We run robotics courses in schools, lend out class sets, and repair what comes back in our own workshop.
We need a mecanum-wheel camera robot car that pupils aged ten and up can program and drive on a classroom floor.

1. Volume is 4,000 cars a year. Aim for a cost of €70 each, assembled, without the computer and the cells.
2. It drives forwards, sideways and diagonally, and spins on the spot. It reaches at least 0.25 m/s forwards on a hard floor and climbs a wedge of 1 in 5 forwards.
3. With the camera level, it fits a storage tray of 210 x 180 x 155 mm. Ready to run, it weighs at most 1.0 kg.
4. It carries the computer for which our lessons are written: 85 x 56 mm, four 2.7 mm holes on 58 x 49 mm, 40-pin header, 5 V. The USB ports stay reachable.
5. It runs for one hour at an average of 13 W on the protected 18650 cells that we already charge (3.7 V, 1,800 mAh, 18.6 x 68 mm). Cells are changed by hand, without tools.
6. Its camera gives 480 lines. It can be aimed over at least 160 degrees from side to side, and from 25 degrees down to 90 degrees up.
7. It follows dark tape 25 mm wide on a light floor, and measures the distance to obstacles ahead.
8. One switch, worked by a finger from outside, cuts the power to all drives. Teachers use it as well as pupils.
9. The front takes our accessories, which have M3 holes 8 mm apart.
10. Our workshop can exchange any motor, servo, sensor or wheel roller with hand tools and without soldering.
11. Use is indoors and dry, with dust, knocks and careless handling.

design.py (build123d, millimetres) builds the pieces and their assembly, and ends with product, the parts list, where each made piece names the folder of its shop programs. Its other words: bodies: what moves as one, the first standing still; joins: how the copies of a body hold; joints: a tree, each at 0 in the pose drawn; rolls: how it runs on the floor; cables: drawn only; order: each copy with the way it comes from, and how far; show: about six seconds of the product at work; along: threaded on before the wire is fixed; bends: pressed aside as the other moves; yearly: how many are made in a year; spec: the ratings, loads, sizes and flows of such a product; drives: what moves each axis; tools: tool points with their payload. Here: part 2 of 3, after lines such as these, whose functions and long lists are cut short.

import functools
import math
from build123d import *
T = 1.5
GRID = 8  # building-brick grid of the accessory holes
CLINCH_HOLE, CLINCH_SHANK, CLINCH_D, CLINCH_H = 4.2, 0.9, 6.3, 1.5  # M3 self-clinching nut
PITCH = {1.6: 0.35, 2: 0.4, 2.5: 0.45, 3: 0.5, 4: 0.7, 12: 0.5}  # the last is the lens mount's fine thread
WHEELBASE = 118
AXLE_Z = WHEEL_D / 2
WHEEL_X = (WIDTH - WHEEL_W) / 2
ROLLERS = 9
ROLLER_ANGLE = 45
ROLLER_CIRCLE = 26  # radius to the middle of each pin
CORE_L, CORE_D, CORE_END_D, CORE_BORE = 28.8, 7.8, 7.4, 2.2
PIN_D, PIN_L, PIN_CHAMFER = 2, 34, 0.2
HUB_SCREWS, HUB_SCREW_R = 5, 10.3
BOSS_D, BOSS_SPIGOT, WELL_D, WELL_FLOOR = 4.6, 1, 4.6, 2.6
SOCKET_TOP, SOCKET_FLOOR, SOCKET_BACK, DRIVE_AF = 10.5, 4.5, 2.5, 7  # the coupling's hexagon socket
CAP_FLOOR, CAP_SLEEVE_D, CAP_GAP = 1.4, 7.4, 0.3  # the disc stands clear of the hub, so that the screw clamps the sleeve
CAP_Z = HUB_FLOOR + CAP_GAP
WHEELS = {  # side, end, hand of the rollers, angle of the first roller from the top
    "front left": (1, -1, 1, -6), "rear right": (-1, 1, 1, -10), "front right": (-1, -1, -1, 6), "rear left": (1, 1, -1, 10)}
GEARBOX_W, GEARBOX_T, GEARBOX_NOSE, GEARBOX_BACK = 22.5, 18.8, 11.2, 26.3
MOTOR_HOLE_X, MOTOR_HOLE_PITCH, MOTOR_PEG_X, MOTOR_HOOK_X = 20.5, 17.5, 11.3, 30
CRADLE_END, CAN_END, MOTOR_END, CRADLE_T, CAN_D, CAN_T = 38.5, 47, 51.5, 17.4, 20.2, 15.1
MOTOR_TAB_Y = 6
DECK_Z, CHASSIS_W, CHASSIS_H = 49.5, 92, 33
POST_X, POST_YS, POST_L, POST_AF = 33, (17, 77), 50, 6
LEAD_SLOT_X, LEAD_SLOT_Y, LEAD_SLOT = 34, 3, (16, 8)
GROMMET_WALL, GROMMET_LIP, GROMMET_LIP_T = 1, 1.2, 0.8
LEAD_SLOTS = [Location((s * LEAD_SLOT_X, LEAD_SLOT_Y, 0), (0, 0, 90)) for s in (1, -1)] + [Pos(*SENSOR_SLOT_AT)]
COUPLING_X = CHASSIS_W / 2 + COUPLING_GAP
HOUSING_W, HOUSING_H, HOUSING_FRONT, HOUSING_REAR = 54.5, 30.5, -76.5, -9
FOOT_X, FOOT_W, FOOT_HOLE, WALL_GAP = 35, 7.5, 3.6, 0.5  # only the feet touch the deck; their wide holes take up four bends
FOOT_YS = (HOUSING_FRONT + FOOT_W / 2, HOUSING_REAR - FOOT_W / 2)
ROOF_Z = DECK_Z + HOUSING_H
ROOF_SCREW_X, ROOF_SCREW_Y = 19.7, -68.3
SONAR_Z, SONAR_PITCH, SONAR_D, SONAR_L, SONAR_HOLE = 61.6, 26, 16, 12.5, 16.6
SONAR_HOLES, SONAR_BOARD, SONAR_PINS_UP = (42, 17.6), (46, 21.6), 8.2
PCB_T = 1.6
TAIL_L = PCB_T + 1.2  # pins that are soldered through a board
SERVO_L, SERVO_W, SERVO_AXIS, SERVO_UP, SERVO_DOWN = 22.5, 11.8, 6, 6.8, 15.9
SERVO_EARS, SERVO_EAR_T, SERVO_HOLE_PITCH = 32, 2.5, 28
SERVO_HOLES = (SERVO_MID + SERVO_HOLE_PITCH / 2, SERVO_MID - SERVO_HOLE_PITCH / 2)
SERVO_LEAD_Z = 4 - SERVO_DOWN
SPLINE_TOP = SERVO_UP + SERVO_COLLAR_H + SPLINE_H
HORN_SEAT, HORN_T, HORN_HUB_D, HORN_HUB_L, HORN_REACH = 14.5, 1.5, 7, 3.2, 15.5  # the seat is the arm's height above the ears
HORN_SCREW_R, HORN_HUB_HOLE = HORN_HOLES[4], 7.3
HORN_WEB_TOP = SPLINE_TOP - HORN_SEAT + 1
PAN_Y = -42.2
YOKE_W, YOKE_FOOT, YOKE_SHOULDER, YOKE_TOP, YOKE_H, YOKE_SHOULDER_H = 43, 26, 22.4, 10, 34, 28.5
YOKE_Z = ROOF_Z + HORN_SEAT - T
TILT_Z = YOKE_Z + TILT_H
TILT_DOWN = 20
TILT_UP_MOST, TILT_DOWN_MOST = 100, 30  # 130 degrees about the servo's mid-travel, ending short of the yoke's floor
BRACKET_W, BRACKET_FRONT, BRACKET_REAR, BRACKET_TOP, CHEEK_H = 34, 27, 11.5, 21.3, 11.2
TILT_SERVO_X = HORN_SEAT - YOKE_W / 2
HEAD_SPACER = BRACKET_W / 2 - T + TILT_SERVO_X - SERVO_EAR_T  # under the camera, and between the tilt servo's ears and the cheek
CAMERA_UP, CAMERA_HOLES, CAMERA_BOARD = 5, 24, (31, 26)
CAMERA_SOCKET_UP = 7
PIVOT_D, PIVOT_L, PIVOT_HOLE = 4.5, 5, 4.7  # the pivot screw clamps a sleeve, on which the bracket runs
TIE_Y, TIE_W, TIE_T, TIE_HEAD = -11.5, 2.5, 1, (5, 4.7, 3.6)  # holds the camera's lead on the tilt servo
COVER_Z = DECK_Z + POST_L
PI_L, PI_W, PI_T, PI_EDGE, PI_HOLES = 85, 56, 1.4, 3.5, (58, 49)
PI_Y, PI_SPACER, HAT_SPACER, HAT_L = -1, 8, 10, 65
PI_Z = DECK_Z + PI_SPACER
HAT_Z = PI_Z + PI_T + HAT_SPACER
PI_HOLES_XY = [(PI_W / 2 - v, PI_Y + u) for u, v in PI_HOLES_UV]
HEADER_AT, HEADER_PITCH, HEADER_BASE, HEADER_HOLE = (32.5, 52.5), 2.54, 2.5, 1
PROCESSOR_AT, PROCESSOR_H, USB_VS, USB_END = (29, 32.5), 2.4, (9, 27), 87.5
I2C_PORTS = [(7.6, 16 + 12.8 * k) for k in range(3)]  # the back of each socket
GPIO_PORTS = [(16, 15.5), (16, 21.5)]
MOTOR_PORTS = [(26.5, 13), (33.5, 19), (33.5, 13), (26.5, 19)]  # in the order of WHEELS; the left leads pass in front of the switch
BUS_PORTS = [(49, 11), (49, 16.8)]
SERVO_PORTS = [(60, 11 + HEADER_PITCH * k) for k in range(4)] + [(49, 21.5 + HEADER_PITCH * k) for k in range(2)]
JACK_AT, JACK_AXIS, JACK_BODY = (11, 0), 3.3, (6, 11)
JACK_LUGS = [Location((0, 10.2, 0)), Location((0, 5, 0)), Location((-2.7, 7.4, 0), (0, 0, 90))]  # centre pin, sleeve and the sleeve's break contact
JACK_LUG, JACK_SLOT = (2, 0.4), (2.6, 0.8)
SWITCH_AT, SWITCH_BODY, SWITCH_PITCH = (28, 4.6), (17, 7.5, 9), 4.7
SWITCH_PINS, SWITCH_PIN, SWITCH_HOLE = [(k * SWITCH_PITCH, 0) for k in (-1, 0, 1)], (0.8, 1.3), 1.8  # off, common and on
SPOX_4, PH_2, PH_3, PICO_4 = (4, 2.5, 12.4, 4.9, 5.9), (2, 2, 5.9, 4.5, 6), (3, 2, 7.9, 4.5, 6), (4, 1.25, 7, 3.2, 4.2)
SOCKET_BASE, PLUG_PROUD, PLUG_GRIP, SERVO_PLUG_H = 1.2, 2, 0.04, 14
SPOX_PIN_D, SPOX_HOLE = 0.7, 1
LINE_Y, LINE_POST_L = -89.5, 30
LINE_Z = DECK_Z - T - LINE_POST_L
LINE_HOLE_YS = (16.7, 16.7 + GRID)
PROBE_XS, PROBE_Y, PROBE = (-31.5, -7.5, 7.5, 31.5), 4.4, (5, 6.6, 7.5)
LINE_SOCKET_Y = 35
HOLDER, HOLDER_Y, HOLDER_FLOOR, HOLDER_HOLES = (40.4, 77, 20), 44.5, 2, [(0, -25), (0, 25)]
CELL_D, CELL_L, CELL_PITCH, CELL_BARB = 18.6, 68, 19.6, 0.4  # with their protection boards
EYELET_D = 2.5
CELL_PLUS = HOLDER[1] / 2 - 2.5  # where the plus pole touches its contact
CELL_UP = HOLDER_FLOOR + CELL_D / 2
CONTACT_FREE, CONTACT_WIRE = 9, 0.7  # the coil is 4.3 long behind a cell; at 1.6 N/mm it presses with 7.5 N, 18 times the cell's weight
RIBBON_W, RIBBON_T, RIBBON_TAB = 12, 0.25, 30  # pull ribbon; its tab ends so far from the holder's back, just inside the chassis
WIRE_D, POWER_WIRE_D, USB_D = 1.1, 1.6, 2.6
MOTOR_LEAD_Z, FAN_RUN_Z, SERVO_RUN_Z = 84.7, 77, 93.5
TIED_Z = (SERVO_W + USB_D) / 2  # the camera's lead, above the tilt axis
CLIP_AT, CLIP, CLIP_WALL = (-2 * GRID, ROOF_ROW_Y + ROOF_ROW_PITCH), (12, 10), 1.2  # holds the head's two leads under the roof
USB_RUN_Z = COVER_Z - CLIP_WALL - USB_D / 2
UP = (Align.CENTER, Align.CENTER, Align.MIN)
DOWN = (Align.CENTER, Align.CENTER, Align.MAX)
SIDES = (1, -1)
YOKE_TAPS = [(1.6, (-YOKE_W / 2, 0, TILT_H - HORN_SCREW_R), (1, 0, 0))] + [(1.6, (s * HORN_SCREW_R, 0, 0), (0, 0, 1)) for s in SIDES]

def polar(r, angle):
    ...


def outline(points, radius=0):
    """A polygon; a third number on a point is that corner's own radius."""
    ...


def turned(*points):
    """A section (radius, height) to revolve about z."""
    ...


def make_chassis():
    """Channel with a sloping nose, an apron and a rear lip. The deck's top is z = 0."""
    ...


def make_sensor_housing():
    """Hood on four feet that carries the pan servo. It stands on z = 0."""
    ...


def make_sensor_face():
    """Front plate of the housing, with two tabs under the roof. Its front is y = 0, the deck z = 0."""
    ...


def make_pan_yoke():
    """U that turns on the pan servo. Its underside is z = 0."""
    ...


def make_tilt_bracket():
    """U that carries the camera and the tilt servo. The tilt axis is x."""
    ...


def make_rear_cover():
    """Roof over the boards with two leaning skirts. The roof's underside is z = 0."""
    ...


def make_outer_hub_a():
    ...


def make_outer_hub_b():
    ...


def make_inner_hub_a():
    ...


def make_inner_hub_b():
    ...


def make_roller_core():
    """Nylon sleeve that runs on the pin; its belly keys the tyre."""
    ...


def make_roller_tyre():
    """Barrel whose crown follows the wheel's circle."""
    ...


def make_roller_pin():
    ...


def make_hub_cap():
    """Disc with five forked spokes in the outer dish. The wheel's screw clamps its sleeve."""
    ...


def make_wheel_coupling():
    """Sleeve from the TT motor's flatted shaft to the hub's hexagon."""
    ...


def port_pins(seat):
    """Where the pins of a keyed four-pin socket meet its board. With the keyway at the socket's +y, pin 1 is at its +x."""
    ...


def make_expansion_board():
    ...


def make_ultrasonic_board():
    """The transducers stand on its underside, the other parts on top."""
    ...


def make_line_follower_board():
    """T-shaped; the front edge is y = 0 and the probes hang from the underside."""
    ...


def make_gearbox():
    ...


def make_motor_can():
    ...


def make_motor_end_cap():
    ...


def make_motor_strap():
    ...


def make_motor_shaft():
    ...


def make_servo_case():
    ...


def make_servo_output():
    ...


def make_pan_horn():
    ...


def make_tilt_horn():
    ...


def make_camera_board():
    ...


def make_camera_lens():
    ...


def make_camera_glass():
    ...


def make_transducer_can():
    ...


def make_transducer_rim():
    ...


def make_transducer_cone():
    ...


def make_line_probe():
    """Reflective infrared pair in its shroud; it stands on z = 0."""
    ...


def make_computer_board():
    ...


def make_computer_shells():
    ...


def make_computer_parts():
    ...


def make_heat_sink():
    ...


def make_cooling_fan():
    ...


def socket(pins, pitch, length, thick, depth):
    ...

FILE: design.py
def plug(pins, pitch, length, thick, depth):
    with BuildPart() as body:
        with BuildSketch(Plane.XY.offset(SOCKET_BASE)):
            Rectangle(length - 1.2 + PLUG_GRIP, thick - 1.2 + PLUG_GRIP)
            with Locations((0, thick / 2 - 0.5)):
                Rectangle(pitch - 0.2, 0.8)  # key
            with GridLocations(pitch, 0, pins, 1):
                Rectangle(0.5, 0.5, mode=Mode.SUBTRACT)
        extrude(amount=depth - SOCKET_BASE)
        with Locations((0, 0, depth)):
            Box(length - 0.4, thick - 1.2, PLUG_PROUD, align=UP)
    return body.part


def make_upright_socket():
    with BuildPart() as body:
        add(socket(*SPOX_4))
        with Locations(*port_pins(Location())):
            Cylinder(SPOX_PIN_D / 2, TAIL_L, align=DOWN)
    return body.part


def make_side_socket():
    return socket(*SPOX_4)


def make_sensor_plug():
    return plug(*SPOX_4)


def make_motor_socket():
    return socket(*PH_2)


def make_motor_plug():
    return plug(*PH_2)


def make_bus_servo_socket():
    return socket(*PH_3)


def make_camera_socket():
    return socket(*PICO_4)


def make_camera_plug():
    return plug(*PICO_4)


def make_servo_header():
    with BuildPart() as header:
        Box(3 * HEADER_PITCH, 2.5, HEADER_BASE, align=UP)
        with GridLocations(HEADER_PITCH, 0, 3, 1):
            Box(0.64, 0.64, HEADER_BASE + 6, align=UP)
    return header.part


def make_servo_plug():
    with BuildPart() as body:
        with Locations((0, 0, HEADER_BASE)):
            Box(3 * HEADER_PITCH, 2.5, SERVO_PLUG_H, align=UP)
            with GridLocations(HEADER_PITCH, 0, 3, 1):
                Box(0.64 - PLUG_GRIP, 0.64 - PLUG_GRIP, 7, align=UP, mode=Mode.SUBTRACT)
    return body.part


def make_header_socket():
    """Hangs from z = 0."""
    height = HAT_SPACER - HEADER_BASE
    with BuildPart() as body:
        Box(20 * HEADER_PITCH, 2 * HEADER_PITCH, height, align=DOWN)
        with Locations((0, 0, -height)), GridLocations(HEADER_PITCH, HEADER_PITCH, 20, 2):
            Box(0.7, 0.7, 6.5, align=UP, mode=Mode.SUBTRACT)
        with GridLocations(HEADER_PITCH, HEADER_PITCH, 20, 2):  # tails
            Box(0.6, 0.4, TAIL_L, align=UP)
    return body.part


def make_power_socket():
    """DC 4.0 x 1.7; the mouth faces -y at the board's edge."""
    with BuildPart() as jack:
        with Locations((0, JACK_BODY[1] / 2, 0)):
            Box(*JACK_BODY, 2 * JACK_AXIS, align=UP)
        with Locations(*JACK_LUGS):
            Box(*JACK_LUG, TAIL_L, align=DOWN)
        with Locations(Plane((0, -1, JACK_AXIS), z_dir=(0, 1, 0))):
            Cylinder(2.9, 1, align=UP)
            Cylinder(2, 9.5, align=UP, mode=Mode.SUBTRACT)
    return jack.part


def make_power_plug():
    """Angled; its lead leaves downward."""
    with BuildPart() as body:
        with Locations(Plane((0, -1, JACK_AXIS), z_dir=(0, 1, 0))):
            Cylinder(2 + PLUG_GRIP / 2, 9, align=UP)
            Cylinder(3, 8, align=DOWN)
        with Locations((0, -6, JACK_AXIS)):
            Cylinder(2.4, 9, align=DOWN)
    return body.part


def make_power_switch():
    with BuildPart() as frame:
        Box(*SWITCH_BODY, align=UP)
        with Locations((0, 0, SWITCH_BODY[2])):
            Box(9, 4, 2, align=DOWN, mode=Mode.SUBTRACT)
        with Locations(*SWITCH_PINS):
            Box(*SWITCH_PIN, TAIL_L, align=DOWN)
    return frame.part


def make_switch_knob():
    """Drawn at ON, where it joins the middle pin to the one at +x."""
    with BuildPart() as knob:
        with Locations((2.5, 0, 7)):
            Box(4, 4, 7, align=UP)
        chamfer(knob.edges().group_by(Axis.Z)[-1], 0.4)
    return knob.part


def make_usb_plug():
    """Low up-angled USB-A plug; it goes in toward -x."""
    with BuildPart() as body:
        with Locations((-4.4, 0, 0)):
            Box(8.8, 12.2 + PLUG_GRIP, 4.7 + PLUG_GRIP)
        with Locations((2.5, 0, 2)):
            Box(5, 14, 12)
        fillet(body.edges().group_by(Axis.X)[-1], 1.2)
    return body.part


# Cell holder: its back is z = 0, the cells lie along y
def make_cell_holder():
    width, length, height = HOLDER
    with BuildPart() as tray:
        Box(*HOLDER, align=UP)
        fillet(tray.edges().filter_by(Axis.Z), 1)
        with Locations((0, 0, HOLDER_FLOOR)), GridLocations(CELL_PITCH, 0, 2, 1):
            Box(CELL_D - 2 * CELL_BARB, length - 3, height, align=UP, mode=Mode.SUBTRACT)  # the cells snap past these lips
            Box(CELL_D + 0.2, length - 3, CELL_D / 2, align=UP, mode=Mode.SUBTRACT)
        with BuildSketch(Plane.XZ), Locations((0, CELL_UP)), GridLocations(CELL_PITCH, 0, 2, 1):
            Circle(CELL_D / 2 + 0.05)
        extrude(amount=length / 2 - 1.5, both=True, mode=Mode.SUBTRACT)
        with BuildSketch(Plane.XZ), Locations((0, CELL_UP)), GridLocations(CELL_PITCH, 0, 2, 1):
            Circle(EYELET_D / 2)
        extrude(amount=length / 2, both=True, mode=Mode.SUBTRACT)
        with Locations((0, 0, height)):
            Box(width, length / 2, height / 2, align=DOWN, mode=Mode.SUBTRACT)  # room for fingers
        with BuildSketch(Plane.XZ), Locations((0, CELL_UP)), GridLocations(CELL_PITCH, 0, 2, 1):  # the ribbon's bed
            Circle(CELL_D / 2 + RIBBON_T)
        extrude(amount=RIBBON_W / 2 + 0.5, both=True, mode=Mode.SUBTRACT)
        with Locations((0, 0, CELL_UP / 2)):
            Box(CELL_PITCH / 2, RIBBON_W + 1, height, align=UP, mode=Mode.SUBTRACT)
        with Locations(*[(x, y, HOLDER_FLOOR) for x, y in HOLDER_HOLES]):
            CounterSinkHole(1.6, 3.36, counter_sink_angle=90)
            Cylinder(3.5, height, align=UP, mode=Mode.SUBTRACT)
    return tray.part


def make_cell_ribbon():
    """Its ends are staked to the holder's side walls; it runs behind each cell and out between them, where its tab lifts both."""
    r = CELL_D / 2
    with BuildPart() as ribbon:
        with BuildSketch(Plane.XZ):
            with Locations((0, CELL_UP)):
                with GridLocations(CELL_PITCH, 0, 2, 1):
                    Circle(r + RIBBON_T)
                    Circle(r, mode=Mode.SUBTRACT)
                Rectangle(HOLDER[0], CELL_D, align=(Align.CENTER, Align.MAX), mode=Mode.INTERSECT)
                for width, mode in ((CELL_PITCH - CELL_D, Mode.ADD), (CELL_PITCH - CELL_D - 2 * RIBBON_T, Mode.SUBTRACT)):
                    Rectangle(width, RIBBON_TAB - CELL_UP, align=(Align.CENTER, Align.MIN), mode=mode)
                    with Locations((0, RIBBON_TAB - CELL_UP)):
                        Circle(width / 2, mode=mode)
        extrude(amount=RIBBON_W / 2, both=True)
    return ribbon.part


def make_cell_contacts():
    """A stud and a conical spring for each cell, riveted through the end walls; a strip at the rear joins the cells in series."""
    wall = HOLDER[1] / 2 - 1.5
    fitted = wall - 0.7 + CELL_PLUS - CELL_L
    coil = Helix(fitted / 3, fitted, 5, cone_angle=-28)
    with BuildPart() as spring:
        with BuildSketch(Plane(coil @ 0, z_dir=coil % 0)):
            Circle(CONTACT_WIRE / 2)
        sweep(path=coil, is_frenet=True)
        with Locations((0, 0, fitted - 0.1)):
            Cylinder(3.3, 0.6, align=UP)
    with BuildPart() as contacts:
        for s in SIDES:
            x = s * CELL_PITCH / 2
            with Locations(*[Plane((x, end * (wall - 0.4), CELL_UP), x_dir=(1, 0, 0), z_dir=(0, end, 0)) for end in SIDES]):
                Box(12, 12, 0.4, align=UP)
                Cylinder(EYELET_D / 2, 2.3, align=UP)
            with Locations(Plane((x, s * CELL_PLUS, CELL_UP), z_dir=(0, s, 0))):
                Cylinder(3, wall - CELL_PLUS, align=UP)
            with Locations(Plane((x, s * (0.5 - wall), CELL_UP), z_dir=(0, s, 0))):
                add(spring.part)
        with Locations((0, HOLDER[1] / 2 + 0.2, CELL_UP)):
            Box(CELL_PITCH + 5, 0.4, 5)
    return contacts.part


def make_cell():
    with BuildPart() as cell:
        Cylinder(CELL_D / 2, CELL_L - 1.2, align=UP)
        chamfer(cell.edges().filter_by(GeomType.CIRCLE), 0.4)
        Cylinder(3.3, CELL_L, align=UP)
    return cell.part


# ================================================================ Fasteners
SCREWS = {  # thread, length, head diameter, head height, finish
    "Post screw": (4, 6, 7, 2, "nickel"), "Housing screw": (3, 6, 5.8, 1.3, "blackened steel"), "Motor screw": (3, 25, 5.5, 2, "nickel"),
    "Pivot screw": (3, 10, 5.5, 2, "blackened steel"), "Board screw": (2.5, 5, 4.5, 1.7, "nickel"), "Small screw": (2, 4, 3.5, 1.3, "nickel"),
    "Servo screw": (2, 5, 3.5, 1.3, "nickel"), "Pan servo screw": (2, 6, 3.5, 1, "blackened steel"), "Sensor screw": (1.6, 5, 3, 1.1, "nickel"), "Horn screw": (1.6, 3, 2.8, 0.8, "nickel")}
NUTS = {"Pivot nut": (3, 5.5, 2.4), "Pan servo nut": (2, 4, 1.6), "Sensor nut": (1.6, 3.2, 1.3)}  # thread, across flats, height
SPACERS = {  # thread, across flats, length, stud, material
    "Cover post": (4, POST_AF, POST_L, 0, "brass"), "Line follower post": (4, POST_AF, LINE_POST_L, 0, "brass"),
    "Computer spacer": (2.5, 4.7, PI_SPACER, 0, "aluminium"), "Board spacer": (2.5, 4.7, HAT_SPACER, 5, "aluminium")}


def screw(d, length, head, height, *_):
    """Cross-recessed round head; it bears on z = 0."""
    with BuildPart() as body:
        revolve(turned((0, -length), (0.38 * d, -length), (d / 2, 0.12 * d - length), (d / 2, 0), (head / 2, 0), (head / 2, height, 0.7 * height), (0, height)))
        with BuildSketch(Plane.XY.offset(height)):
            Rectangle(0.55 * head, 0.13 * head)
            Rectangle(0.13 * head, 0.55 * head)
        extrude(amount=-0.7 * height, mode=Mode.SUBTRACT)
    return body.part


def hexagon(af, height):
    with BuildPart() as body:
        with BuildSketch():
            RegularPolygon(af / 2, 6, major_radius=False)
        extrude(amount=height)
        revolve(turned((0, 0), (af / 2 - 0.05, 0), (af * 0.6, af * 0.07), (af * 0.6, height - af * 0.07), (af / 2 - 0.05, height), (0, height)), mode=Mode.INTERSECT)
    return body.part


def nut(d, af, height):
    with BuildPart() as body:
        add(hexagon(af, height))
        Hole(d / 2)
    return body.part


def thread_depth(d, length):
    return min(2 * d, length / 2)


def spacer(d, af, length, stud, *_):
    with BuildPart() as body:
        add(hexagon(af, length))
        with Locations((0, 0, length)):
            Hole(d / 2, thread_depth(d, length))
        if stud:
            Cylinder(d / 2, stud, align=DOWN)
        else:
            Cylinder(d / 2, thread_depth(d, length), align=UP, mode=Mode.SUBTRACT)
    return body.part


def sleeve(bore, d, length):
    with BuildPart() as body:
        Cylinder(d / 2, length, align=UP)
        Hole(bore / 2)
    return body.part


def make_motor_nut():
    """With a nylon insert, since the gearbox that it clamps creeps."""
    with BuildPart() as body:
        add(hexagon(5.5, 2.4))
        with Locations((0, 0, 2.4)):
            Cone(2.6, 2.2, 1.6, align=UP)
        Hole(1.5)
    return body.part


def make_clinch_nut():
    """Its body stands on z = 0, and its shank is pressed into the sheet."""
    with BuildPart() as body:
        Cylinder(CLINCH_D / 2, CLINCH_H, align=UP)
        Cylinder(CLINCH_HOLE / 2, CLINCH_SHANK, align=DOWN)
        Hole(1.5)
    return body.part


def make_grommet():
    """Oval ring that lines a slot of the deck. The deck's top is z = 0."""
    length, width = LEAD_SLOT
    with BuildPart() as ring:
        with BuildSketch(Plane.XY.offset(GROMMET_LIP_T)):
            SlotOverall(length + 2 * GROMMET_LIP, width + 2 * GROMMET_LIP)
            SlotOverall(length - 2 * GROMMET_WALL, width - 2 * GROMMET_WALL, mode=Mode.SUBTRACT)
        extrude(amount=-T - 2 * GROMMET_LIP_T)
        fillet(ring.faces().filter_by(Plane.XY).edges(), 0.5)
        with BuildSketch():  # groove for the sheet
            Rectangle(2 * length, 2 * width)
            SlotOverall(length, width, mode=Mode.SUBTRACT)
        extrude(amount=-T, mode=Mode.SUBTRACT)
    return ring.part


def make_cable_tie():
    """Drawn tight round the tilt servo's case and the lead that lies on it. The tilt axis is x."""
    right, left, half, crown = TILT_SERVO_X - SERVO_UP, TILT_SERVO_X + SERVO_DOWN, SERVO_W / 2, TIED_Z + USB_D / 2
    bundle = outline([(right, -half), (left, -half), (left, half), (USB_D / 4, crown), (-USB_D / 4, crown), (right, half)])
    with BuildPart() as tie:
        with BuildSketch(Plane.XZ.offset(-TIE_Y)):
            add(bundle)
            offset(amount=TIE_T)
            add(bundle, mode=Mode.SUBTRACT)
        extrude(amount=TIE_W / 2, both=True)
        with Locations((0, TIE_Y, -half)):  # ratchet head
            Box(*TIE_HEAD, align=DOWN)
    return tie.part


def make_lead_clip():
    """Self-adhesive; it hangs from z = 0, and the leads run along y and go in past the lip at +x."""
    half, depth = CLIP[0] / 2, 2 * CLIP_WALL + USB_D
    with BuildPart() as clip:
        Box(*CLIP, CLIP_WALL, align=DOWN)
        with BuildSketch(Plane.XZ):
            add(outline([(-half, 0), (-half, -depth, 1.5), (half - 1, -depth, 0.5), (half - 1, -depth + CLIP_WALL), (half - 1.8, -depth + CLIP_WALL + 0.8), (half - 2.2, -depth + CLIP_WALL),
                         (CLIP_WALL - half, -depth + CLIP_WALL, 0.4), (CLIP_WALL - half, 0)]))
        extrude(amount=CLIP[1] / 4, both=True)
    return clip.part


def make_holder_screw():
    with BuildPart() as body:
        revolve(turned((0, -6), (1.2, -6), (1.5, -5.7), (1.5, -1.86), (3.36, 0), (0, 0)))
        with BuildSketch():
            RegularPolygon(1, 6, major_radius=False)
        extrude(amount=-1.1, mode=Mode.SUBTRACT)
    return body.part


# ================================================================ Places
def frame(at, z, x=None):
    """A place whose z axis points along z."""
    return Plane(at, x_dir=x or ((1, 0, 0) if not z[0] else (0, 1, 0)), z_dir=z).location


FLIP = Rot(180, 0, 0)
DECK = Pos(0, 0, DECK_Z)
UNDER_DECK = Pos(0, 0, DECK_Z - T)
MOTORS = [frame((s * (CHASSIS_W / 2 - T), e * WHEELBASE / 2, AXLE_Z), (s, 0, 0), (0, e, 0)) for s, e, _, _ in WHEELS.values()]
MOTOR_HOLES = [m * Pos(-MOTOR_HOLE_X, s * MOTOR_HOLE_PITCH / 2) for m in MOTORS for s in SIDES]
HUBS = [frame((s * WHEEL_X, e * WHEELBASE / 2, AXLE_Z), (s, 0, 0), (0, 0, 1)) * Rot(0, 0, turn) for s, e, _, turn in WHEELS.values()]
ROLLER_PLACES = [hub * Rot(0, 0, 360 / ROLLERS * k) * Pos(ROLLER_CIRCLE, 0, 0) * Rot(-hand * ROLLER_ANGLE, 0, 0) for hub, (_, _, hand, _) in zip(HUBS, WHEELS.values()) for k in range(ROLLERS)]
HUB_SCREW_PLACES = [hub * FLIP * Pos(*polar(HUB_SCREW_R, 360 / HUB_SCREWS * k), WELL_FLOOR) for hub in HUBS for k in range(HUB_SCREWS)]
POSTS = [Pos(s * POST_X, y) for s in SIDES for y in POST_YS]
FEET = [Pos(s * FOOT_X, y) for s in SIDES for y in FOOT_YS]
FACE_SCREWS = [Pos(s * ROOF_SCREW_X, ROOF_SCREW_Y, ROOF_Z) for s in SIDES]
LINE_POSTS = [Pos(s * GRID, LINE_Y + LINE_HOLE_YS[1]) for s in SIDES]
LINE = Pos(0, LINE_Y, LINE_Z - PCB_T)
BOARD_POSTS = [Pos(x, y) for x, y in PI_HOLES_XY]
PI = Location((PI_W / 2, PI_Y, PI_Z), (0, 0, 90))
HAT = Location((PI_W / 2, PI_Y, HAT_Z), (0, 0, 90))
HAT_TOP = HAT * Pos(0, 0, PCB_T)
COOLER = PI * Pos(*PROCESSOR_AT, PI_T + PROCESSOR_H)
SONAR = frame((0, HOUSING_FRONT + T, SONAR_Z), (0, 1, 0), (-1, 0, 0))
TRANSDUCERS = [SONAR * Pos(s * SONAR_PITCH / 2, 0) * FLIP for s in SIDES]
SONAR_SCREWS = [SONAR * Pos(i * SONAR_HOLES[0] / 2, j * SONAR_HOLES[1] / 2) for i in SIDES for j in SIDES]
PAN_SERVO = Location((0, PAN_Y, ROOF_Z), (0, 0, -90))
PAN_SERVO_EARS = [PAN_SERVO * Pos(x, 0) for x in SERVO_HOLES]
PAN_HORN = PAN_SERVO * Pos(0, 0, HORN_SEAT)
YOKE = Pos(0, PAN_Y, YOKE_Z)
HEAD = Location((0, PAN_Y, TILT_Z), (TILT_DOWN, 0, 0))
TILT_SERVO = HEAD * frame((TILT_SERVO_X, 0, 0), (-1, 0, 0))
TILT_SERVO_EARS = [TILT_SERVO * Pos(x, 0) for x in SERVO_HOLES]
TILT_HORN = frame((-YOKE_W / 2, PAN_Y, TILT_Z), (-1, 0, 0))
HORN_SCREWS = [PAN_HORN * Pos(0, s * HORN_SCREW_R) for s in SIDES] + [TILT_HORN * Pos(0, HORN_SCREW_R)]
PIVOT = frame((YOKE_W / 2, PAN_Y, TILT_Z), (1, 0, 0))
CAMERA = HEAD * frame((0, -BRACKET_FRONT - HEAD_SPACER, CAMERA_UP), (0, -1, 0))
CAMERA_POSTS = [CAMERA * Pos(i * CAMERA_HOLES / 2, j * CAMERA_HOLES / 2) for i in SIDES for j in SIDES]
CAMERA_PORT = CAMERA * Pos(0, CAMERA_SOCKET_UP) * FLIP
CELL_TRAY = Location((0, HOLDER_Y, DECK_Z - T), (0, 180, 0))

# The keyed four-pin sockets, each on the top face of its board
I2C_SEATS = [frame((u, v, SPOX_4[3] / 2), (-1, 0, 0), (0, -1, 0)) for u, v in I2C_PORTS]
LINE_SEAT = frame((0, LINE_SOCKET_Y, SPOX_4[3] / 2), (0, 1, 0), (-1, 0, 0))
GPIO_SEATS = [Pos(*at) * Rot(0, 0, 180) for at in GPIO_PORTS]
SONAR_SEAT = Pos(0, SONAR_PINS_UP) * Rot(0, 0, 180)
SIDE_SOCKETS = [HAT_TOP * seat for seat in I2C_SEATS] + [LINE * Pos(0, 0, PCB_T) * LINE_SEAT]
UPRIGHT_SOCKETS = [HAT_TOP * seat for seat in GPIO_SEATS] + [SONAR * Pos(0, 0, PCB_T) * SONAR_SEAT]
SENSOR_PLUGS = [SIDE_SOCKETS[0], SIDE_SOCKETS[2], SIDE_SOCKETS[3], UPRIGHT_SOCKETS[2], UPRIGHT_SOCKETS[1]]
MOTOR_SOCKETS = [HAT_TOP * Pos(*at) for at in MOTOR_PORTS]
SERVO_HEADERS = [HAT_TOP * Pos(*at) for at in SERVO_PORTS]
JACK = HAT_TOP * Pos(*JACK_AT)
USB_PORT = PI * Pos(USB_END, USB_VS[1], PI_T + 12.4)

if __name__ == "__main__":
    screws = {name: screw(*sizes) for name, sizes in SCREWS.items()}
    nuts = {name: nut(*sizes) for name, sizes in NUTS.items()}
    spacers = {name: spacer(*sizes) for name, sizes in SPACERS.items()}
    head_spacer = sleeve(2, 3.2, HEAD_SPACER)

    def copies(piece, places, shift=Location()):
        return [place * shift * piece for place in places]

    assembly = Compound(children=[
        DECK * make_chassis(),  # Chassis-1
        *copies(make_clinch_nut(), FEET, UNDER_DECK * FLIP),  # Clinch nut
        *copies(make_clinch_nut(), [Pos(-x, HOLDER_Y + y) for x, y in HOLDER_HOLES], DECK),  # Clinch nut
        *copies(make_grommet(), LEAD_SLOTS, DECK),  # Grommet
        DECK * make_sensor_housing(),  # Sensor housing-1
        Pos(0, HOUSING_FRONT, DECK_Z) * make_sensor_face(),  # Sensor face-1
        YOKE * make_pan_yoke(),  # Pan yoke-1
        HEAD * make_tilt_bracket(),  # Tilt bracket-1
        Pos(0, 0, COVER_Z) * make_rear_cover(),  # Rear cover-1
        *copies(make_outer_hub_a(), HUBS[:2]),  # Outer hub A
        *copies(make_outer_hub_b(), HUBS[2:]),  # Outer hub B
        *copies(make_inner_hub_a(), HUBS[:2], FLIP),  # Inner hub A
        *copies(make_inner_hub_b(), HUBS[2:], FLIP),  # Inner hub B
        *copies(make_roller_core(), ROLLER_PLACES),  # Roller core
        *copies(make_roller_tyre(), ROLLER_PLACES),  # Roller tyre
        *copies(make_roller_pin(), ROLLER_PLACES),  # Roller pin
        *copies(screw(2.2, 6.5, 4.2, 1.8), HUB_SCREW_PLACES),  # Hub screw
        *copies(make_hub_cap(), HUBS, Pos(0, 0, CAP_Z)),  # Hub cap
        *copies(make_wheel_coupling(), HUBS, Pos(0, 0, COUPLING_X - WHEEL_X)),  # Wheel coupling
        *copies(screw(2.3, 16, 4.4, 1.8), HUBS, Pos(0, 0, CAP_FLOOR - SOCKET_BACK)),  # Wheel screw
        *copies(make_gearbox(), MOTORS),  # Gearbox
        *copies(make_motor_can(), MOTORS),  # Motor can
        *copies(make_motor_end_cap(), MOTORS),  # Motor end cap
        *copies(make_motor_strap(), MOTORS),  # Motor strap
        *copies(make_motor_shaft(), HUBS, Pos(0, 0, CHASSIS_W / 2 - T - WHEEL_X)),  # Motor shaft
        *copies(screws["Motor screw"], MOTOR_HOLES, Pos(0, 0, T)),  # Motor screw
        *copies(make_motor_nut(), MOTOR_HOLES, Pos(0, 0, -GEARBOX_T) * FLIP),  # Motor nut
        *copies(spacers["Cover post"], POSTS, DECK),  # Cover post
        *copies(spacers["Line follower post"], LINE_POSTS, Pos(0, 0, LINE_Z)),  # Line follower post
        *copies(screws["Post screw"], POSTS, UNDER_DECK * FLIP),  # Post screw
        *copies(screws["Post screw"], POSTS, Pos(0, 0, COVER_Z + T)),  # Post screw
        *copies(screws["Post screw"], LINE_POSTS, DECK),  # Post screw
        *copies(screws["Post screw"], LINE_POSTS, Pos(0, 0, LINE_Z - PCB_T) * FLIP),  # Post screw
        LINE * make_line_follower_board(),  # Line follower board-1
        *copies(make_line_probe(), [LINE * Pos(x, PROBE_Y) * FLIP for x in PROBE_XS]),  # Line probe
        CELL_TRAY * make_cell_holder(),  # Cell holder-1
        CELL_TRAY * make_cell_contacts(),  # Cell contacts-1
        CELL_TRAY * make_cell_ribbon(),  # Cell ribbon-1
        *copies(make_holder_screw(), [CELL_TRAY * Pos(x, y, HOLDER_FLOOR) for x, y in HOLDER_HOLES]),  # Holder screw
        *copies(make_cell(), [CELL_TRAY * frame((s * CELL_PITCH / 2, s * (CELL_PLUS - CELL_L), CELL_UP), (0, s, 0)) for s in SIDES]),  # Cell
        *copies(spacers["Computer spacer"], BOARD_POSTS, DECK),  # Computer spacer
        *copies(spacers["Board spacer"], BOARD_POSTS, Pos(0, 0, PI_Z + PI_T)),  # Board spacer
        *copies(screws["Board screw"], BOARD_POSTS, UNDER_DECK * FLIP),  # Board screw
        *copies(screws["Board screw"], BOARD_POSTS, Pos(0, 0, HAT_Z + PCB_T)),  # Board screw
        PI * make_computer_board(),  # Computer board-1
        PI * make_computer_shells(),  # Computer shells-1
        PI * make_computer_parts(),  # Computer parts-1
        COOLER * make_heat_sink(),  # Heat sink-1
        COOLER * make_cooling_fan(),  # Cooling fan-1
        HAT * make_expansion_board(),  # Expansion board-1
        HAT * Pos(*HEADER_AT) * make_header_socket(),  # Header socket-1
        *copies(make_side_socket(), SIDE_SOCKETS),  # Side socket
        *copies(make_upright_socket(), UPRIGHT_SOCKETS),  # Upright socket
        *copies(make_motor_socket(), MOTOR_SOCKETS),  # Motor socket
        *copies(make_bus_servo_socket(), [HAT_TOP * Pos(*at) for at in BUS_PORTS]),  # Bus servo socket
        *copies(make_servo_header(), SERVO_HEADERS),  # Servo header
        JACK * make_power_socket(),  # Power socket-1
        HAT_TOP * Pos(*SWITCH_AT) * make_power_switch(),  # Power switch-1
        HAT_TOP * Pos(*SWITCH_AT) * make_switch_knob(),  # Switch knob-1
        *copies(make_sensor_plug(), SENSOR_PLUGS),  # Sensor plug
        *copies(make_motor_plug(), MOTOR_SOCKETS),  # Motor plug
        *copies(make_servo_plug(), SERVO_HEADERS[:2]),  # Servo plug
        JACK * make_power_plug(),  # Power plug-1
        USB_PORT * make_usb_plug(),  # USB plug-1
        SONAR * make_ultrasonic_board(),  # Ultrasonic board-1
        *copies(make_transducer_can(), TRANSDUCERS),  # Transducer can
        *copies(make_transducer_rim(), TRANSDUCERS),  # Transducer rim
        *copies(make_transducer_cone(), TRANSDUCERS),  # Transducer cone
        *copies(screws["Sensor screw"], SONAR_SCREWS, Pos(0, 0, -T) * FLIP),  # Sensor screw
        *copies(nuts["Sensor nut"], SONAR_SCREWS, Pos(0, 0, PCB_T)),  # Sensor nut
        *copies(screws["Housing screw"], FEET, Pos(0, 0, DECK_Z + T)),  # Housing screw
        *copies(screws["Housing screw"], FACE_SCREWS),  # Housing screw
        *copies(make_clinch_nut(), FACE_SCREWS, Pos(0, 0, -2 * T) * FLIP),  # Clinch nut
        *copies(make_servo_case(), [PAN_SERVO, TILT_SERVO]),  # Servo case
        *copies(make_servo_output(), [PAN_SERVO, TILT_HORN * Pos(0, 0, -HORN_SEAT)]),  # Servo output
        *copies(screws["Pan servo screw"], PAN_SERVO_EARS, Pos(0, 0, SERVO_EAR_T)),  # Pan servo screw
        *copies(nuts["Pan servo nut"], PAN_SERVO_EARS, Pos(0, 0, -T) * FLIP),  # Pan servo nut
        PAN_HORN * make_pan_horn(),  # Pan horn-1
        TILT_HORN * make_tilt_horn(),  # Tilt horn-1
        *copies(screws["Horn screw"], HORN_SCREWS, Pos(0, 0, HORN_T)),  # Horn screw
        *copies(screws["Servo screw"], [PAN_HORN, TILT_HORN], Pos(0, 0, HORN_WEB_TOP)),  # Servo screw
        *copies(screws["Servo screw"], TILT_SERVO_EARS, FLIP),  # Servo screw
        PIVOT * screws["Pivot screw"],  # Pivot screw-1
        PIVOT * Pos(0, 0, -T) * FLIP * sleeve(3.2, PIVOT_D, PIVOT_L),  # Pivot sleeve-1
        PIVOT * Pos(0, 0, -T - PIVOT_L) * FLIP * nuts["Pivot nut"],  # Pivot nut-1
        *copies(head_spacer, CAMERA_POSTS, FLIP),  # Head spacer
        *copies(head_spacer, TILT_SERVO_EARS, Pos(0, 0, SERVO_EAR_T)),  # Head spacer
        *copies(screws["Small screw"], CAMERA_POSTS, Pos(0, 0, -HEAD_SPACER - T) * FLIP),  # Small screw
        *copies(screws["Small screw"], CAMERA_POSTS, Pos(0, 0, PCB_T)),  # Small screw
        *copies(screws["Small screw"], TILT_SERVO_EARS, Pos(0, 0, SERVO_EAR_T + HEAD_SPACER + T)),  # Small screw
        HEAD * make_cable_tie(),  # Cable tie-1
        Pos(*CLIP_AT, COVER_Z) * make_lead_clip(),  # Lead clip-1
        CAMERA * make_camera_board(),  # Camera board-1
        CAMERA * Pos(0, 0, PCB_T) * make_camera_lens(),  # Camera lens-1
        CAMERA * Pos(0, 0, PCB_T) * make_camera_glass(),  # Camera glass-1
        CAMERA_PORT * make_camera_socket(),  # Camera socket-1
        CAMERA_PORT * make_camera_plug(),  # Camera plug-1
    ])


# ================================================================ The product
def named(piece, *numbers):
    return [f"{piece}-{n}" for n in numbers]


def xyz(place, *at):
    return tuple((place * Pos(*at or (0, 0, 0))).position)


def way(place, *along):
    return tuple(Vector(xyz(place, *along or (0, 0, 1))) - place.position)


def thread(male, d, start, end):
    return {"male": male, "d": d, "pitch": PITCH[d], "from": start, "to": end}


def sheet_piece(folder, taps=()):
    return {"folder": folder, "material": "aluminium 5052-H32", "finish": "#303032 paint",
            "threads": [thread(False, d, at, tuple(Vector(at) + Vector(into) * T)) for d, at, into in taps]}


def bought(name, material, finish, grams, **more):
    return {"bought": name, "material": material, "finish": finish, "grams": grams, **more}


def bought_screw(d, length, head, height, finish, locked):
    return bought(f"round head screw M{d} x {length}, cross recess, head {head}{', with locking patch' * locked}", "steel", finish,
                  round(0.005 * (d * d * length + head * head * height), 2), threads=[thread(True, d, (0, 0, 0), (0, 0, -length))])


def bought_spacer(d, af, length, stud, material):
    deep = thread_depth(d, length)
    ends = [thread(False, d, (0, 0, length), (0, 0, length - deep)), thread(bool(stud), d, (0, 0, 0), (0, 0, -stud or deep))]
    return bought(f"hexagon standoff M{d} x {length}{f' + {stud}, male-female' if stud else ', female-female'}, {af} across flats, {material}", material,
                  "brass" if material == "brass" else "#d8d8dc paint", round((0.87 * af * af * length - d * d * deep) * (0.0085 if material == "brass" else 0.0027), 1), threads=ends)


YELLOW, BLACK, WHITE = "#f2c21b plastic", "#202022 plastic", "white plastic"
GEAR_MOTOR = "TT gear motor 1:120, 3-6 V, 120 rpm, 0.17 N m and 1 A stalled, shaft on one side, with its lead"
SERVO = "hobby servo micro 9 g, 180 deg, 4.8-6 V, 0.15 N m, 0.7 A stalled"
COMPUTER = "single-board computer Raspberry Pi 4 B, 5 V 5 W, with 32 GB memory card"
COOLER_UNIT = "low heat sink with blower fan 5 V 0.4 W and thermal tape"
CAMERA_UNIT = "USB camera module 480p, 120 deg M12 lens, 5 V 0.6 W"
TRANSDUCER = "ultrasonic transducer 40 kHz, 16 mm, two 1 mm legs 10 apart, with light guide"
CELL_HOLDER = f"battery holder, snap-in, two bays of 18.7 x 69 in series, coil contacts of {CONTACT_WIRE} wire and {CONTACT_FREE} free length, pull ribbon, solder eyelets, 7.4 V 5 A"
SWITCH = f"slide switch SPDT 6 A, 17 x 7.5, for boards, three legs {SWITCH_PITCH} apart, the common in the middle"

PIECES = {
    "Chassis": sheet_piece("chassis"),
    "Sensor housing": sheet_piece("sensor_housing"),
    "Sensor face": sheet_piece("sensor_face"),
    "Pan yoke": sheet_piece("pan_yoke", YOKE_TAPS),
    "Tilt bracket": sheet_piece("tilt_bracket"),
    "Rear cover": sheet_piece("rear_cover"),
    **{f"{side} hub {hand}": {"folder": f"{side}_hub_{hand}".lower(), "material": "ABS", "finish": YELLOW} for side in ("Outer", "Inner") for hand in "AB"},
    "Roller core": {"folder": "roller_core", "material": "PA6", "finish": "#d0d0d4 plastic"},
    "Roller tyre": {"folder": "roller_tyre", "material": "TPE", "finish": "#242426 rubber"},
    "Roller pin": {"folder": "roller_pin", "material": "stainless steel 304", "finish": "stainless steel"},
    "Hub cap": {"folder": "hub_cap", "material": "ABS", "finish": "#2c2c2e plastic"},
    "Wheel coupling": {"folder": "wheel_coupling", "material": "acetal (POM)", "finish": WHITE},
    "Expansion board": {"folder": "expansion_board", "material": "FR4", "finish": "black plastic"},
    "Ultrasonic board": {"folder": "ultrasonic_board", "material": "FR4", "finish": "black plastic"},
    "Line follower board": {"folder": "line_follower_board", "material": "FR4", "finish": "black plastic"},
    "Gearbox": bought(GEAR_MOTOR, "abs", BLACK, 11),
    "Motor can": bought(GEAR_MOTOR, "zinc steel", "zinc steel", 15.5),
    "Motor end cap": bought(GEAR_MOTOR, "nylon", BLACK, 1.5),
    "Motor strap": bought(GEAR_MOTOR, "pc", "clear", 0.4, flexible=True),
    "Motor shaft": bought(GEAR_MOTOR, "nylon", WHITE, 0.8),
    "Servo case": bought(SERVO, "abs", "#2a2a2c plastic", 9),
    "Servo output": bought(SERVO, "pom", WHITE, 0.5, threads=[thread(False, 2, (0, 0, SPLINE_TOP), (0, 0, SPLINE_TOP - 5))]),
    "Pan horn": bought("servo horn, double arm, 21-tooth spline", "nylon", WHITE, 0.4),
    "Tilt horn": bought("servo horn, single arm, 21-tooth spline", "nylon", WHITE, 0.3),
    "Camera board": bought(CAMERA_UNIT, "FR4", "#28282a plastic", 5, threads=[thread(False, 12, (0, 0, PCB_T + 7), (0, 0, PCB_T + 3))]),
    "Camera lens": bought(CAMERA_UNIT, "aluminium", "#161618 plastic", 4, threads=[thread(True, 12, (0, 0, 12), (0, 0, 3))]),
    "Camera glass": bought(CAMERA_UNIT, "glass", "#4a4a5c plastic", 0.4),
    "Camera socket": bought(CAMERA_UNIT, "nylon", WHITE, 0.1),
    "Transducer can": bought(TRANSDUCER, "aluminium", "#1c1c1e paint", 1),
    "Transducer rim": bought(TRANSDUCER, "aluminium", "#f0f0f0 paint", 0.1),
    "Transducer cone": bought(TRANSDUCER, "pc", "#2fb56a plastic", 1),
    "Line probe": bought("reflective infrared sensor ITR20001 in a shroud", "abs", "#2a2a2c plastic", 0.3),
    "Computer board": bought(COMPUTER, "FR4", "#3f8a2a plastic", 18),
    "Computer shells": bought(COMPUTER, "steel", "nickel", 21),
    "Computer parts": bought(COMPUTER, "nylon", BLACK, 7),
    "Heat sink": bought(COOLER_UNIT, "aluminium", "black paint", 4),
    "Cooling fan": bought(COOLER_UNIT, "pbt", BLACK, 3),
    "Cell holder": bought(CELL_HOLDER, "pp", BLACK, 13),
    "Cell contacts": bought(CELL_HOLDER, "spring steel, nickel plated", "nickel", 1.5, flexible=True),
    "Cell ribbon": bought(CELL_HOLDER, "polyester webbing", "black fabric", 0.2, flexible=True),
    "Cell": bought("18650 lithium cell 3.7 V 1800 mAh with protection circuit and PTC thermistor", "steel", "#2f6fc0 plastic", 41),
    "Header socket": bought("pin header, female 2x20, 2.54 mm pitch, 7.5 mm high", "pbt", BLACK, 3),
    "Side socket": bought("keyed socket Molex 5268, 4 pins, 2.5 mm, side entry, 3 A", "nylon", WHITE, 0.4),
    "Upright socket": bought("keyed socket Molex 5267, 4 pins, 2.5 mm, top entry, 3 A", "nylon", WHITE, 0.3),
    "Motor socket": bought("keyed socket JST PH, 2 pins, 2 A", "nylon", WHITE, 0.15),
    "Bus servo socket": bought("keyed socket JST PH, 3 pins, 2 A", "nylon", WHITE, 0.2),
    "Servo header": bought("pin header 1x3, 2.54 mm pitch, straight, 3 A", "brass", "nickel", 0.2),
    "Power socket": bought("DC barrel socket 4.0 x 1.7, for boards, three flat lugs, 5 A", "pbt", BLACK, 0.8),
    "Power switch": bought(SWITCH, "steel", "nickel", 2.5),
    "Switch knob": bought(SWITCH, "pom", BLACK, 0.2),
    "Sensor plug": bought("keyed plug Molex 5264, 4 pins, on its lead", "nylon", WHITE, 0.3),
    "Motor plug": bought("keyed plug JST PH, 2 pins, on its lead", "nylon", WHITE, 0.1),
    "Servo plug": bought("servo plug, 3 pins, on its lead", "pbt", BLACK, 0.4),
    "Camera plug": bought("keyed plug 1.25 mm, 4 pins, on its lead", "nylon", WHITE, 0.1),
    "Power plug": bought("DC barrel plug 4.0 x 1.7, angled, 5 A, on its lead", "pvc", BLACK, 1.5),
    "USB plug": bought("USB-A plug, low, angled up, on its lead", "pvc", BLACK, 3),
    **{name: bought_screw(*sizes, locked=name != "Motor screw") for name, sizes in SCREWS.items()},
    **{name: {"bought": f"ISO4032 M{sizes[0]}"} for name, sizes in NUTS.items()},
    **{name: bought_spacer(*sizes) for name, sizes in SPACERS.items()},
    "Hub screw": {"bought": "TAPPING 2.2x6.5"},
    "Wheel screw": {"bought": "TAPPING 2.3x16"},
    "Holder screw": {"bought": "ISO10642 M3x6"},
    "Motor nut": {"bought": "ISO10511 M3"},
    "Clinch nut": {"bought": "CLINCH M3"},
    "Pivot sleeve": bought(f"spacer sleeve 3.2 x {PIVOT_D} x {PIVOT_L}, steel, greased", "steel", "blackened steel", 0.3),
    "Head spacer": bought(f"round standoff M2 x {HEAD_SPACER:g}, tapped through, brass", "brass", "brass", 0.3, threads=[thread(False, 2, (0, 0, 0), (0, 0, HEAD_SPACER))]),
    "Grommet": bought(f"oval rubber grommet for a slot of {LEAD_SLOT[0]} x {LEAD_SLOT[1]}, {T} mm panel", "rubber", "black rubber", 0.2, flexible=True),
    "Cable tie": bought("cable tie 2.5 x 100, nylon, 80 N", "pa66", BLACK, 0.3, flexible=True),
    "Lead clip": bought(f"self-adhesive cable clip {CLIP[0]} x {CLIP[1]}, nylon", "pa66", BLACK, 0.3),
}

BODIES = {
    "frame": ["Chassis-1"],
    "yoke": ["Pan yoke-1", "Pan horn-1", "Tilt horn-1", "Pivot screw-1", "Pivot sleeve-1", "Pivot nut-1", *named("Servo output", 1, 2), *named("Horn screw", 1, 2, 3), *named("Servo screw", 1, 2)],
    "head": ["Tilt bracket-1", "Servo case-2", "Camera board-1", "Camera lens-1", "Camera glass-1", "Camera socket-1", "Camera plug-1", "Cable tie-1",
             *named("Head spacer", *range(1, 7)), *named("Small screw", *range(1, 11)), *named("Servo screw", 3, 4)],
}
JOINTS = [
    {"name": "pan", "type": "hinge", "on": "frame", "moves": "yoke", "at": xyz(PAN_HORN), "axis": (0, 0, 1), "range": [-90, 90]},
    {"name": "tilt", "type": "hinge", "on": "yoke", "moves": "head", "at": xyz(HEAD), "axis": (1, 0, 0), "range": [-TILT_UP_MOST - TILT_DOWN, TILT_DOWN_MOST - TILT_DOWN]},
]
DRIVES = [{"joint": joint, "by": [f"Servo case-{n}", f"Servo output-{n}"], "rated": 0.05, "peak": 0.15, "speed": 500} for n, joint in ((1, "pan"), (2, "tilt"))]
ROLLER_JOINTS, TREADS, WHEEL_STEPS, MOTOR_STEPS = [], [], [], []
JOINS = [
    *[[f"Clinch nut-{n}", sheet, "press"] for n, sheet in enumerate(6 * ["Chassis-1"] + 2 * ["Sensor face-1"], 1)],
    ["Cable tie-1", "Servo case-2", "tie"], ["Lead clip-1", "Rear cover-1", "glue"], ["Camera glass-1", "Camera lens-1", "glue"], ["Camera socket-1", "Camera board-1", "solder"],
    ["Heat sink-1", "Computer shells-1", "glue"],  # thermal tape on the processor
    *[[part, "Expansion board-1", "solder"] for part in ["Header socket-1", "Power socket-1", "Power switch-1", *named("Side socket", 1, 2, 3), *named("Upright socket", 1, 2),
                                                       *named("Motor socket", 1, 2, 3, 4), *named("Bus servo socket", 1, 2), *named("Servo header", *range(1, 7))]],
    *[[part, "Line follower board-1", "solder"] for part in ["Side socket-4", *named("Line probe", 1, 2, 3, 4)]],
    *[[part, "Ultrasonic board-1", "solder"] for part in ["Upright socket-3", *named("Transducer can", 1, 2)]],
    # Plugs hold by their sprung contacts and friction ramps, and pull out by hand
    *[[a, b, "press"] for a, b in zip(named("Sensor plug", *range(1, 6)), named("Side socket", 1, 3, 4) + named("Upright socket", 3, 2))],
    *[[f"Motor plug-{n}", f"Motor socket-{n}", "press"] for n in range(1, 5)],
    *[[f"Servo plug-{n}", f"Servo header-{n}", "press"] for n in (1, 2)],
    ["Power plug-1", "Power socket-1", "press"], ["USB plug-1", "Computer shells-1", "press"], ["Camera plug-1", "Camera socket-1", "press"],
    *[[cell, "Cell holder-1", "snap"] for cell in named("Cell", 1, 2)],
]


def put(names, towards=None, travel=20):
    """A step of the assembly: what goes in, and the side that it comes from."""
    return {"put": [names] if isinstance(names, str) else names, **({"from": towards, "travel": travel} if towards else {})}


ABOVE, BELOW, FRONT, REAR, LEFT, RIGHT = (0, 0, 1), (0, 0, -1), (0, -1, 0), (0, 1, 0), (1, 0, 0), (-1, 0, 0)

for n, (name, (side, end, hand, _)) in enumerate(WHEELS.items(), 1):
    wheel, out, inward = f"{name} wheel", (side, 0, 0), (-side, 0, 0)
    outer, inner = (f"{half} hub {'A' if hand > 0 else 'B'}-{(n - 1) % 2 + 1}" for half in ("Outer", "Inner"))
    rollers = range(ROLLERS * (n - 1) + 1, ROLLERS * n + 1)
    hub_screws = named("Hub screw", *range(HUB_SCREWS * (n - 1) + 1, HUB_SCREWS * n + 1))
    BODIES[wheel] = [outer, inner, f"Hub cap-{n}", f"Wheel coupling-{n}", f"Wheel screw-{n}", f"Motor shaft-{n}", *hub_screws, *named("Roller pin", *rollers)]
    JOINTS.append({"name": wheel, "type": "hinge", "on": "frame", "moves": wheel, "at": xyz(HUBS[n - 1]), "axis": (1, 0, 0)})
    DRIVES.append({"joint": wheel, "by": [f"Gearbox-{n}", f"Motor shaft-{n}"], "rated": 0.04, "peak": 0.17, "speed": 720})
    TREADS.append([wheel, *named("Roller tyre", *rollers)])
    laying = []
    for k in rollers:
        roller, place = f"roller {k}", ROLLER_PLACES[k - 1]
        BODIES[roller] = [f"Roller core-{k}", f"Roller tyre-{k}"]
        ROLLER_JOINTS.append({"name": roller, "type": "hinge", "on": wheel, "moves": roller, "at": xyz(place), "axis": way(place)})
        JOINS.append([f"Roller tyre-{k}", f"Roller core-{k}", "overmould"])
        laying += [{"group": f"pinned {roller}", "steps": [put(f"Roller core-{k}"), put(f"Roller tyre-{k}", way(place), CORE_L), put(f"Roller pin-{k}", way(place), PIN_L)]},
                   {"put": [f"@pinned {roller}"], "path": [way(place, 0, 0, -3.2), way(place, 20, 0, 0)]}]
    WHEEL_STEPS += [{"group": wheel, "steps": [put(outer), *laying, put(inner, inward), put(hub_screws, inward)]},
                    put(f"Wheel coupling-{n}", out, 12), put(f"@{wheel}", out), put(f"Hub cap-{n}", out), put(f"Wheel screw-{n}", out, 40)]
    MOTOR_STEPS += [{"put": [f"{part}-{n}" for part in ("Gearbox", "Motor can", "Motor end cap", "Motor strap", "Motor shaft")], "path": [(-12 * side, 0, 0), (0, 0, -35)]},
                    put(named("Motor screw", 2 * n - 1, 2 * n), out, 30), put(named("Motor nut", 2 * n - 1, 2 * n), inward, 6)]

LOOK, BACK = way(CAMERA), way(CAMERA, 0, 0, -1)
ORDER = [
    put("Chassis-1"), put(named("Clinch nut", 1, 2, 3, 4), BELOW, 40), put(named("Clinch nut", 5, 6), ABOVE), put(named("Grommet", 1, 2, 3), ABOVE),
    put(named("Cover post", 1, 2, 3, 4), ABOVE), put(named("Post screw", 1, 2, 3, 4), BELOW, 40),
    put(named("Computer spacer", 1, 2, 3, 4), ABOVE), put(named("Board screw", 1, 2, 3, 4), BELOW, 40),
    *MOTOR_STEPS,
    put(named("Line follower post", 1, 2), BELOW, 35), put(named("Post screw", 9, 10), ABOVE),
    {"group": "line follower", "steps": [put("Line follower board-1"), put(named("Line probe", 1, 2, 3, 4), BELOW), put("Side socket-4", ABOVE), put("Sensor plug-3", REAR)]},
    put("@line follower", BELOW), put(named("Post screw", 11, 12), BELOW),
    put(["Cell holder-1", "Cell contacts-1", "Cell ribbon-1"], BELOW, 35), put(named("Holder screw", 1, 2), BELOW, 35),
    *WHEEL_STEPS,
    put(["Computer board-1", "Computer shells-1", "Computer parts-1"], ABOVE, 50), put(["Heat sink-1", "Cooling fan-1"], ABOVE, 45), put(named("Board spacer", 1, 2, 3, 4), ABOVE, 50),
    {"group": "expansion board", "steps": [
        put("Expansion board-1"), put("Header socket-1", BELOW), put(["Power switch-1", "Switch knob-1"], ABOVE),
        put(["Power socket-1", *named("Side socket", 1, 2, 3), *named("Upright socket", 1, 2), *named("Motor socket", 1, 2, 3, 4), *named("Bus servo socket", 1, 2)], ABOVE),
        *[put(f"Servo header-{n}", ABOVE) for n in range(1, 7)]]},
    put("@expansion board", ABOVE, 40), put(named("Board screw", 5, 6, 7, 8), ABOVE, 35),
    put("Sensor plug-1", FRONT), put(["Sensor plug-5", *named("Motor plug", 1, 2, 3, 4)], ABOVE),
    {"group": "ultrasonic face", "steps": [
        {"group": "ultrasonic module", "steps": [put("Ultrasonic board-1"), put("Upright socket-3", REAR), *[put([f"Transducer {part}-{n}" for part in ("can", "rim", "cone")], FRONT) for n in (1, 2)]]},
        put("Sensor face-1"), put(named("Clinch nut", 7, 8), BELOW, 30),
        put("@ultrasonic module", REAR, 30), put(named("Sensor screw", 1, 2, 3, 4), FRONT), put(named("Sensor nut", 1, 2, 3, 4), REAR), put("Sensor plug-4", REAR)]},
    {"group": "camera head", "steps": [
        put("Tilt bracket-1"), put(named("Head spacer", 1, 2, 3, 4), LOOK), put(named("Small screw", 1, 2, 3, 4), BACK, 45),
        put(["Camera board-1", "Camera lens-1", "Camera glass-1", "Camera socket-1"], LOOK), put(named("Small screw", 5, 6, 7, 8), LOOK), put("Camera plug-1", BACK, 45),
        {"group": "tilt servo", "steps": [put(["Servo case-2", "Servo output-2"]), put(named("Head spacer", 5, 6), RIGHT), put(named("Servo screw", 3, 4), LEFT, 25)]},
        {"put": ["@tilt servo"], "path": [(5.8, 0, 0), way(HEAD, 0, 0, -25)]}, put(named("Small screw", 9, 10), RIGHT), {"put": ["Cable tie-1"], "in_place": "tied"}]},
    {"group": "sensor tower", "steps": [
        # An open spanner, laid under the roof from either open end, holds the pan servo's nuts
        put("Sensor housing-1"), put(["Servo case-1", "Servo output-1"], ABOVE, 25), put(named("Pan servo screw", 1, 2), ABOVE), put(named("Pan servo nut", 1, 2), BELOW, 35),
        put("@ultrasonic face", FRONT, 25), put(named("Housing screw", 5, 6), ABOVE),
        {"group": "yoke with horn", "steps": [put("Pan yoke-1"), put("Pan horn-1", ABOVE, 40), put(named("Horn screw", 1, 2), ABOVE, 40)]},
        put("@yoke with horn", ABOVE), put("Servo screw-1", ABOVE, 40),
        {"put": ["@camera head"], "path": [(1.5, 0, 0), (0, 0, 35)]}, put("Tilt horn-1", RIGHT), put(["Servo screw-2", "Horn screw-3"], RIGHT),
        {"put": ["Pivot sleeve-1"], "path": [(-PIVOT_L, 0, 0), way(HEAD, 0, 0, 25)]}, put("Pivot nut-1", way(HEAD), 25), put("Pivot screw-1", LEFT)]},
    # The ultrasonic lead is plugged in with the finished tower held above the deck, and folds into the housing as that comes down
    put("Sensor plug-2", FRONT), put("@sensor tower", ABOVE, 40), put(named("Housing screw", 1, 2, 3, 4), ABOVE, 40),
    put("Servo plug-1", ABOVE), put("Servo plug-2", ABOVE), put("USB plug-1", REAR), put("Power plug-1", LEFT, 12),
    {"group": "cover", "steps": [put("Rear cover-1"), put("Lead clip-1", BELOW, 40)]},
    put("@cover", ABOVE, 45), put(named("Post screw", 5, 6, 7, 8), ABOVE),
    put(named("Cell", 1, 2), BELOW, 35),
]

def terminal(place, at, out=ABOVE, row=LEFT, pitch=0):
    """Where a lead leaves a part: the point, the way out, and the step from one wire to the next."""
    return Vector(xyz(place, *at)), Vector(way(place, *out)).normalized(), Vector(way(place, *row)), pitch


def plugged(place, sizes):
    return terminal(place, (0, 0, sizes[4] + PLUG_PROUD), pitch=sizes[1])


def lead(d, colours, radius, start, first, corners, last, end, moving=()):
    """Wires side by side from one terminal to another, pin to pin. They run straight out by first and in by last, and bend round each corner.
    A lead from the head passes the moving places (body, terminal), and hangs free from there to its second bend."""
    bodies = ["head", *(body for body, _ in moving)] if moving else []
    stations = [(at, out, out.cross(start[2]).cross(out).normalized()) for at, out, *_ in (start, *(place for _, place in moving))]
    at, out, _ = stations[-1]
    line = [at, at + out * first, *map(Vector, corners), end[0] + end[1] * last, end[0]]
    for before, corner, after in zip(line, line[1:], line[2:]):
        into, out, row = (corner - before).normalized(), (after - corner).normalized(), stations[-1][2]
        turn = into.get_angle(out)
        reach = radius * math.tan(math.radians(turn / 2))
        stations += [(corner - into * reach, into, row), (corner + out * reach, out, row.rotate(Axis((0, 0, 0), into.cross(out)), turn))]
    stations.append((end[0], -end[1], stations[-1][2]))
    if moving:
        del stations[len(bodies):len(bodies) + 2]
    run = [sum((b[0] - a[0]).length for a, b in zip(stations, stations[1:k + 1])) for k in range(len(stations))]
    twist = stations[-1][2].get_signed_angle(end[2], -end[1])
    wires = [{"d": d, "finish": f"{colour} rubber", "through": []} for colour in colours]

    def step(along, row, s):
        """From one wire to the next; they fan out toward a plug."""
        return row.rotate(Axis((0, 0, 0), along), twist * s / run[-1]) * max(d + 0.1, start[3] - s / 25, end[3] - (run[-1] - s) / 25)

    for k, ((at, along, row), s) in enumerate(zip(stations, run)):
        beside, drift = step(along, row, s), step(along, row, s + 0.5) - step(along, row, s - 0.5)
        for n, wire in enumerate(wires):
            off = n - (len(wires) - 1) / 2
            wire["through"].append([bodies[k] if k < len(bodies) else "frame", tuple(at + beside * off), tuple((along + drift * off).normalized())])
    return wires


def motor_leads():
    """From each motor's two tabs up through the deck's slot and over to its plug."""
    wires = []
    for motor, port, (side, end, _, _) in zip(MOTORS, MOTOR_SOCKETS, WHEELS.values()):
        for k in SIDES:
            tab = terminal(motor, (-MOTOR_END - 2.2, k * side * end * MOTOR_TAB_Y, -GEARBOX_T / 2), (-1, 0, (k - 1) / 4), REAR)
            pin = terminal(port, (k * PH_2[1] / 2, 0, PH_2[4] + PLUG_PROUD))
            rise, top = tab[0] + tab[1] * 4.3, MOTOR_LEAD_Z + 0.7 * k - 1.4 * end
            wires += lead(WIRE_D, ["black"], 3.7, tab, 4.3, [(rise.X, rise.Y, top)], top - pin[0].Z, pin)
    return wires


def battery_lead(k, colour):
    eyelet = terminal(CELL_TRAY, (-k * CELL_PITCH / 2, -HOLDER[1] / 2 - 0.4, CELL_UP), FRONT)
    tail = terminal(JACK, (0, -6 + k, JACK_AXIS - 9), BELOW)
    return lead(POWER_WIRE_D, [colour], 5.5, eyelet, 6.5 - k, [(22, k - 1, AXLE_Z + 4 + k), (LEAD_SLOT_X - k, LEAD_SLOT_Y + 3, DECK_Z - 7 + k)], 5, tail)


def clipped(x):
    """The corners before and behind the clip under the cover."""
    return [(CLIP_AT[0] + x, CLIP_AT[1] + s * CLIP[1], USB_RUN_Z) for s in (-1, 1)]


SERVO_COLOURS = ["#d8861c", "#b0281e", "#4a2a1a"]  # signal, plus, ground
SERVO_EXITS = [terminal(servo, (SERVO_AXIS, 0, SERVO_LEAD_Z), LEFT, row) for servo, row in ((PAN_SERVO, FRONT), (TILT_SERVO, REAR))]
SERVO_ENDS = [terminal(header, (0, 0, HEADER_BASE + SERVO_PLUG_H), pitch=HEADER_PITCH) for header in SERVO_HEADERS[:2]]
SERVO_DROP = SERVO_RUN_Z - SERVO_ENDS[0][0].Z
USB_EXIT = terminal(USB_PORT, (2.5, 0, 8))
